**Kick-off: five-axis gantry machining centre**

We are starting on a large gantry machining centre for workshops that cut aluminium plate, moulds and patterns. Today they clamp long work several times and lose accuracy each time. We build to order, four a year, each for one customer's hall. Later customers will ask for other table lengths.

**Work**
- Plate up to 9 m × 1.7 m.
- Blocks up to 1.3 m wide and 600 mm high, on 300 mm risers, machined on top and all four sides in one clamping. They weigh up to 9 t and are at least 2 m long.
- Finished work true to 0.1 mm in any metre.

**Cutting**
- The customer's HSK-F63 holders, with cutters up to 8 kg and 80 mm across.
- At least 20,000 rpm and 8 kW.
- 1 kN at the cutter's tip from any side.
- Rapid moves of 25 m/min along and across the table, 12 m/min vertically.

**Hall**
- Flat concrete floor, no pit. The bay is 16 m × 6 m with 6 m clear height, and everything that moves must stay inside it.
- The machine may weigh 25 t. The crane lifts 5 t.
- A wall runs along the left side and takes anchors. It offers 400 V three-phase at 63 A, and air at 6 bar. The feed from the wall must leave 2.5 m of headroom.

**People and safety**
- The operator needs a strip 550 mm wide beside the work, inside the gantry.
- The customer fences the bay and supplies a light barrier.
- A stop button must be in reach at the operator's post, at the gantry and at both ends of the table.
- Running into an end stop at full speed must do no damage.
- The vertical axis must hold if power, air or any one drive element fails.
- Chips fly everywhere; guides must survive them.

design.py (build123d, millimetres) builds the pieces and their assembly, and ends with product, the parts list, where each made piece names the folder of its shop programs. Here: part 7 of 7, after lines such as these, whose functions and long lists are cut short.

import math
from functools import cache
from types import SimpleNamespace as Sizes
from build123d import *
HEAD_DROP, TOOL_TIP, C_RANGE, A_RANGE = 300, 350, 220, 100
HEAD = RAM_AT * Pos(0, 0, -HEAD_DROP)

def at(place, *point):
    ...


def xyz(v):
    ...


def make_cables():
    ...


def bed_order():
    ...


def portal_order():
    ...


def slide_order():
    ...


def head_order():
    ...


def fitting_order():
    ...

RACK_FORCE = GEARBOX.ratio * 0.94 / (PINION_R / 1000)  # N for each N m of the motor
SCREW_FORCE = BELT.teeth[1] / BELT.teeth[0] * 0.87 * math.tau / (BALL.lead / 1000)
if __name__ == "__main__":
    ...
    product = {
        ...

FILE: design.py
        "drives": [
            {"joint": "X", "by": ["X servo-1", "X servo rotor-1"], "rated": round(2 * 15 * RACK_FORCE, -2), "peak": round(2 * 30 * RACK_FORCE, -2), "speed": 500, "brake": True},  # the force of both legs' servos, which the controller runs as one axis; only the right one is named
            {"joint": "Y", "by": ["Y servo-1", "Y servo rotor-1"], "rated": round(10 * RACK_FORCE, -2), "peak": round(25 * RACK_FORCE, -2), "speed": 500, "brake": True},
            {"joint": "Z", "by": ["Z servo-1", "Z servo rotor-1"], "rated": round(15 * SCREW_FORCE, -2), "peak": round(30 * SCREW_FORCE, -2), "speed": 250, "brake": True},
            # The cut asks 350 N m of C and A. The motor gives 4.3 x 160 x 0.6 = 413, the reducer is rated 382, and the brake holds 3 x 160 = 480.
            *[{"joint": axis, "by": [f"Torque stator-{k}", f"Torque rotor-{k}"], "rated": 382, "peak": 800, "speed": 65, "brake": True} for k, axis in enumerate("CA", 1)],
            {"joint": "spindle", "by": ["Spindle housing-1", "Spindle shaft-1"], "rated": 9, "peak": 11, "speed": 144000},
        ],
        "tools": [{"on": "Tool holder-1", "at": xyz(at(HEAD, 0, 0, -TOOL_TIP)), "payload_kg": 8}],
        "carries": [{"on": ["Bearer cap-2", "Bearer cap-3"], "newtons": 90000}, *[{"on": ["Tool holder-1"], "newtons": 1000, "way": way} for way in ([1, 0, 0], [0, 1, 0])]],
        # 400 V 3-phase, 63 A: inlet in the tray, X chain (5 x 16 mm2), isolator with breaker, filter, branch breakers: spindle inverter (32 A), six servo drives (32 A), chiller (6 A), 24 V supply (6 A).
        # Earth: by 16 mm2 from the inlet to the bed and the tray, and from the isolator to the backplate; from there by 10 mm2 to the cabinet, both its panels, the left leg, the saddle, the ram and the fork.
        # Bed sections, legs and beam are bolted on bare ground faces, toothed washers bond the tray's lengths, and each motor has an earth core in its cable.
        # 24 V, 40 A, through three breakers of 8 A: controller, with panel PC, beacon, lubricator and tool valve; two cabinet fans;
        # safety relay, with its sensors, the rod locks' valve and the brake board (six brakes of up to 0.8 A, lamp 1.3 A). Through their filters the fans blow 500 m3/h, and carry the cabinet's 1.2 kW out at a rise of 7 K.
        # A field bus runs from the controller through the six drives to the inverter.
        # X right, X left, Y and Z servos: drives 1 to 4 (12 A, 30 A peak), each by one 12 mm cable with 4 x 2.5 mm2, a brake pair and an encoder pair, on a keyed M23 plug.
        # C and A motors: drives 5 and 6, by 8 mm cables with brake and Hall pairs; their encoders, which count whole turns too, by 5 mm cables to the same drives.
        # Spindle: the inverter, by a 13 mm cable with 4 x 4 mm2 and its clamp and heat sensors, and from the head plug by four single cores and a sensor cable; two coolant hoses from the chiller; drawbar and purge air from the tool valve.
        # All the head's leads end in the head plug, and its hoses in the head coupling, behind the ram's upper window.
        # Brakes: the controller switches the brake board, whose outputs join the motor cables at the drives.
        # The safety relay's inputs, two channels each: the console's stop button; the left leg's station with the cabinet's two bumpers; the right leg's station with both trip bumpers; the table's two stations with the light barrier
        # of the hall's fence, by the inlet and a 7 mm cable; the X, Y and Z limit switches; the Z belt's sensor. It tells the controller to stop, then opens the torque-off loop
        # through all drives and the inverter, and cuts the supply of the brake board and the rod locks' valve, so that the brakes and the locks fall in.
        # Air, 6 bar, by 12 mm hose: inlet, X chain, receiver, Y chain, check valve, regulator with its pressure switch to the controller; from there by 8 mm to each balance cylinder,
        # and from its solenoid valve by 6 mm to each rod lock. By 6 mm from the receiver to the tool valve.
        # Oil: from the lubricator to the Y and Z carriages, the ball nut and the Y rack's brush. The X racks' brushes are fed by hand at the legs' nipples, and the X carriages are greased by hand.
        "cables": make_cables(),
        "tolerances": {"together": [["Leg cap", "Beam floor"]]},  # the dowel holes are reamed through both pieces once the beam is squared
        "order": bed_order() + portal_order() + slide_order() + head_order() + fitting_order(),
        "show": [
            {"move": {"X": -750, "Y": 200, "Z": -370, "spindle": 720}, "seconds": 1.5},
            {"move": {"Y": 680, "Z": -710, "spindle": 1800}, "seconds": 1.2},
            {"move": {"Y": 300, "Z": -360, "A": 75, "C": 75, "spindle": 2880}, "seconds": 1.2},
            {"move": {"X": -300, "Y": -400, "Z": -250, "A": -45, "C": -45, "spindle": 3960}, "seconds": 1.9},
            {"move": {"X": 0, "Y": 0, "Z": 0, "A": 0, "C": 0, "spindle": 4680}, "seconds": 1.2},
        ],
        "spec": {"grams": 22_600_000, "volts": 400, "watts": 30000},
    }
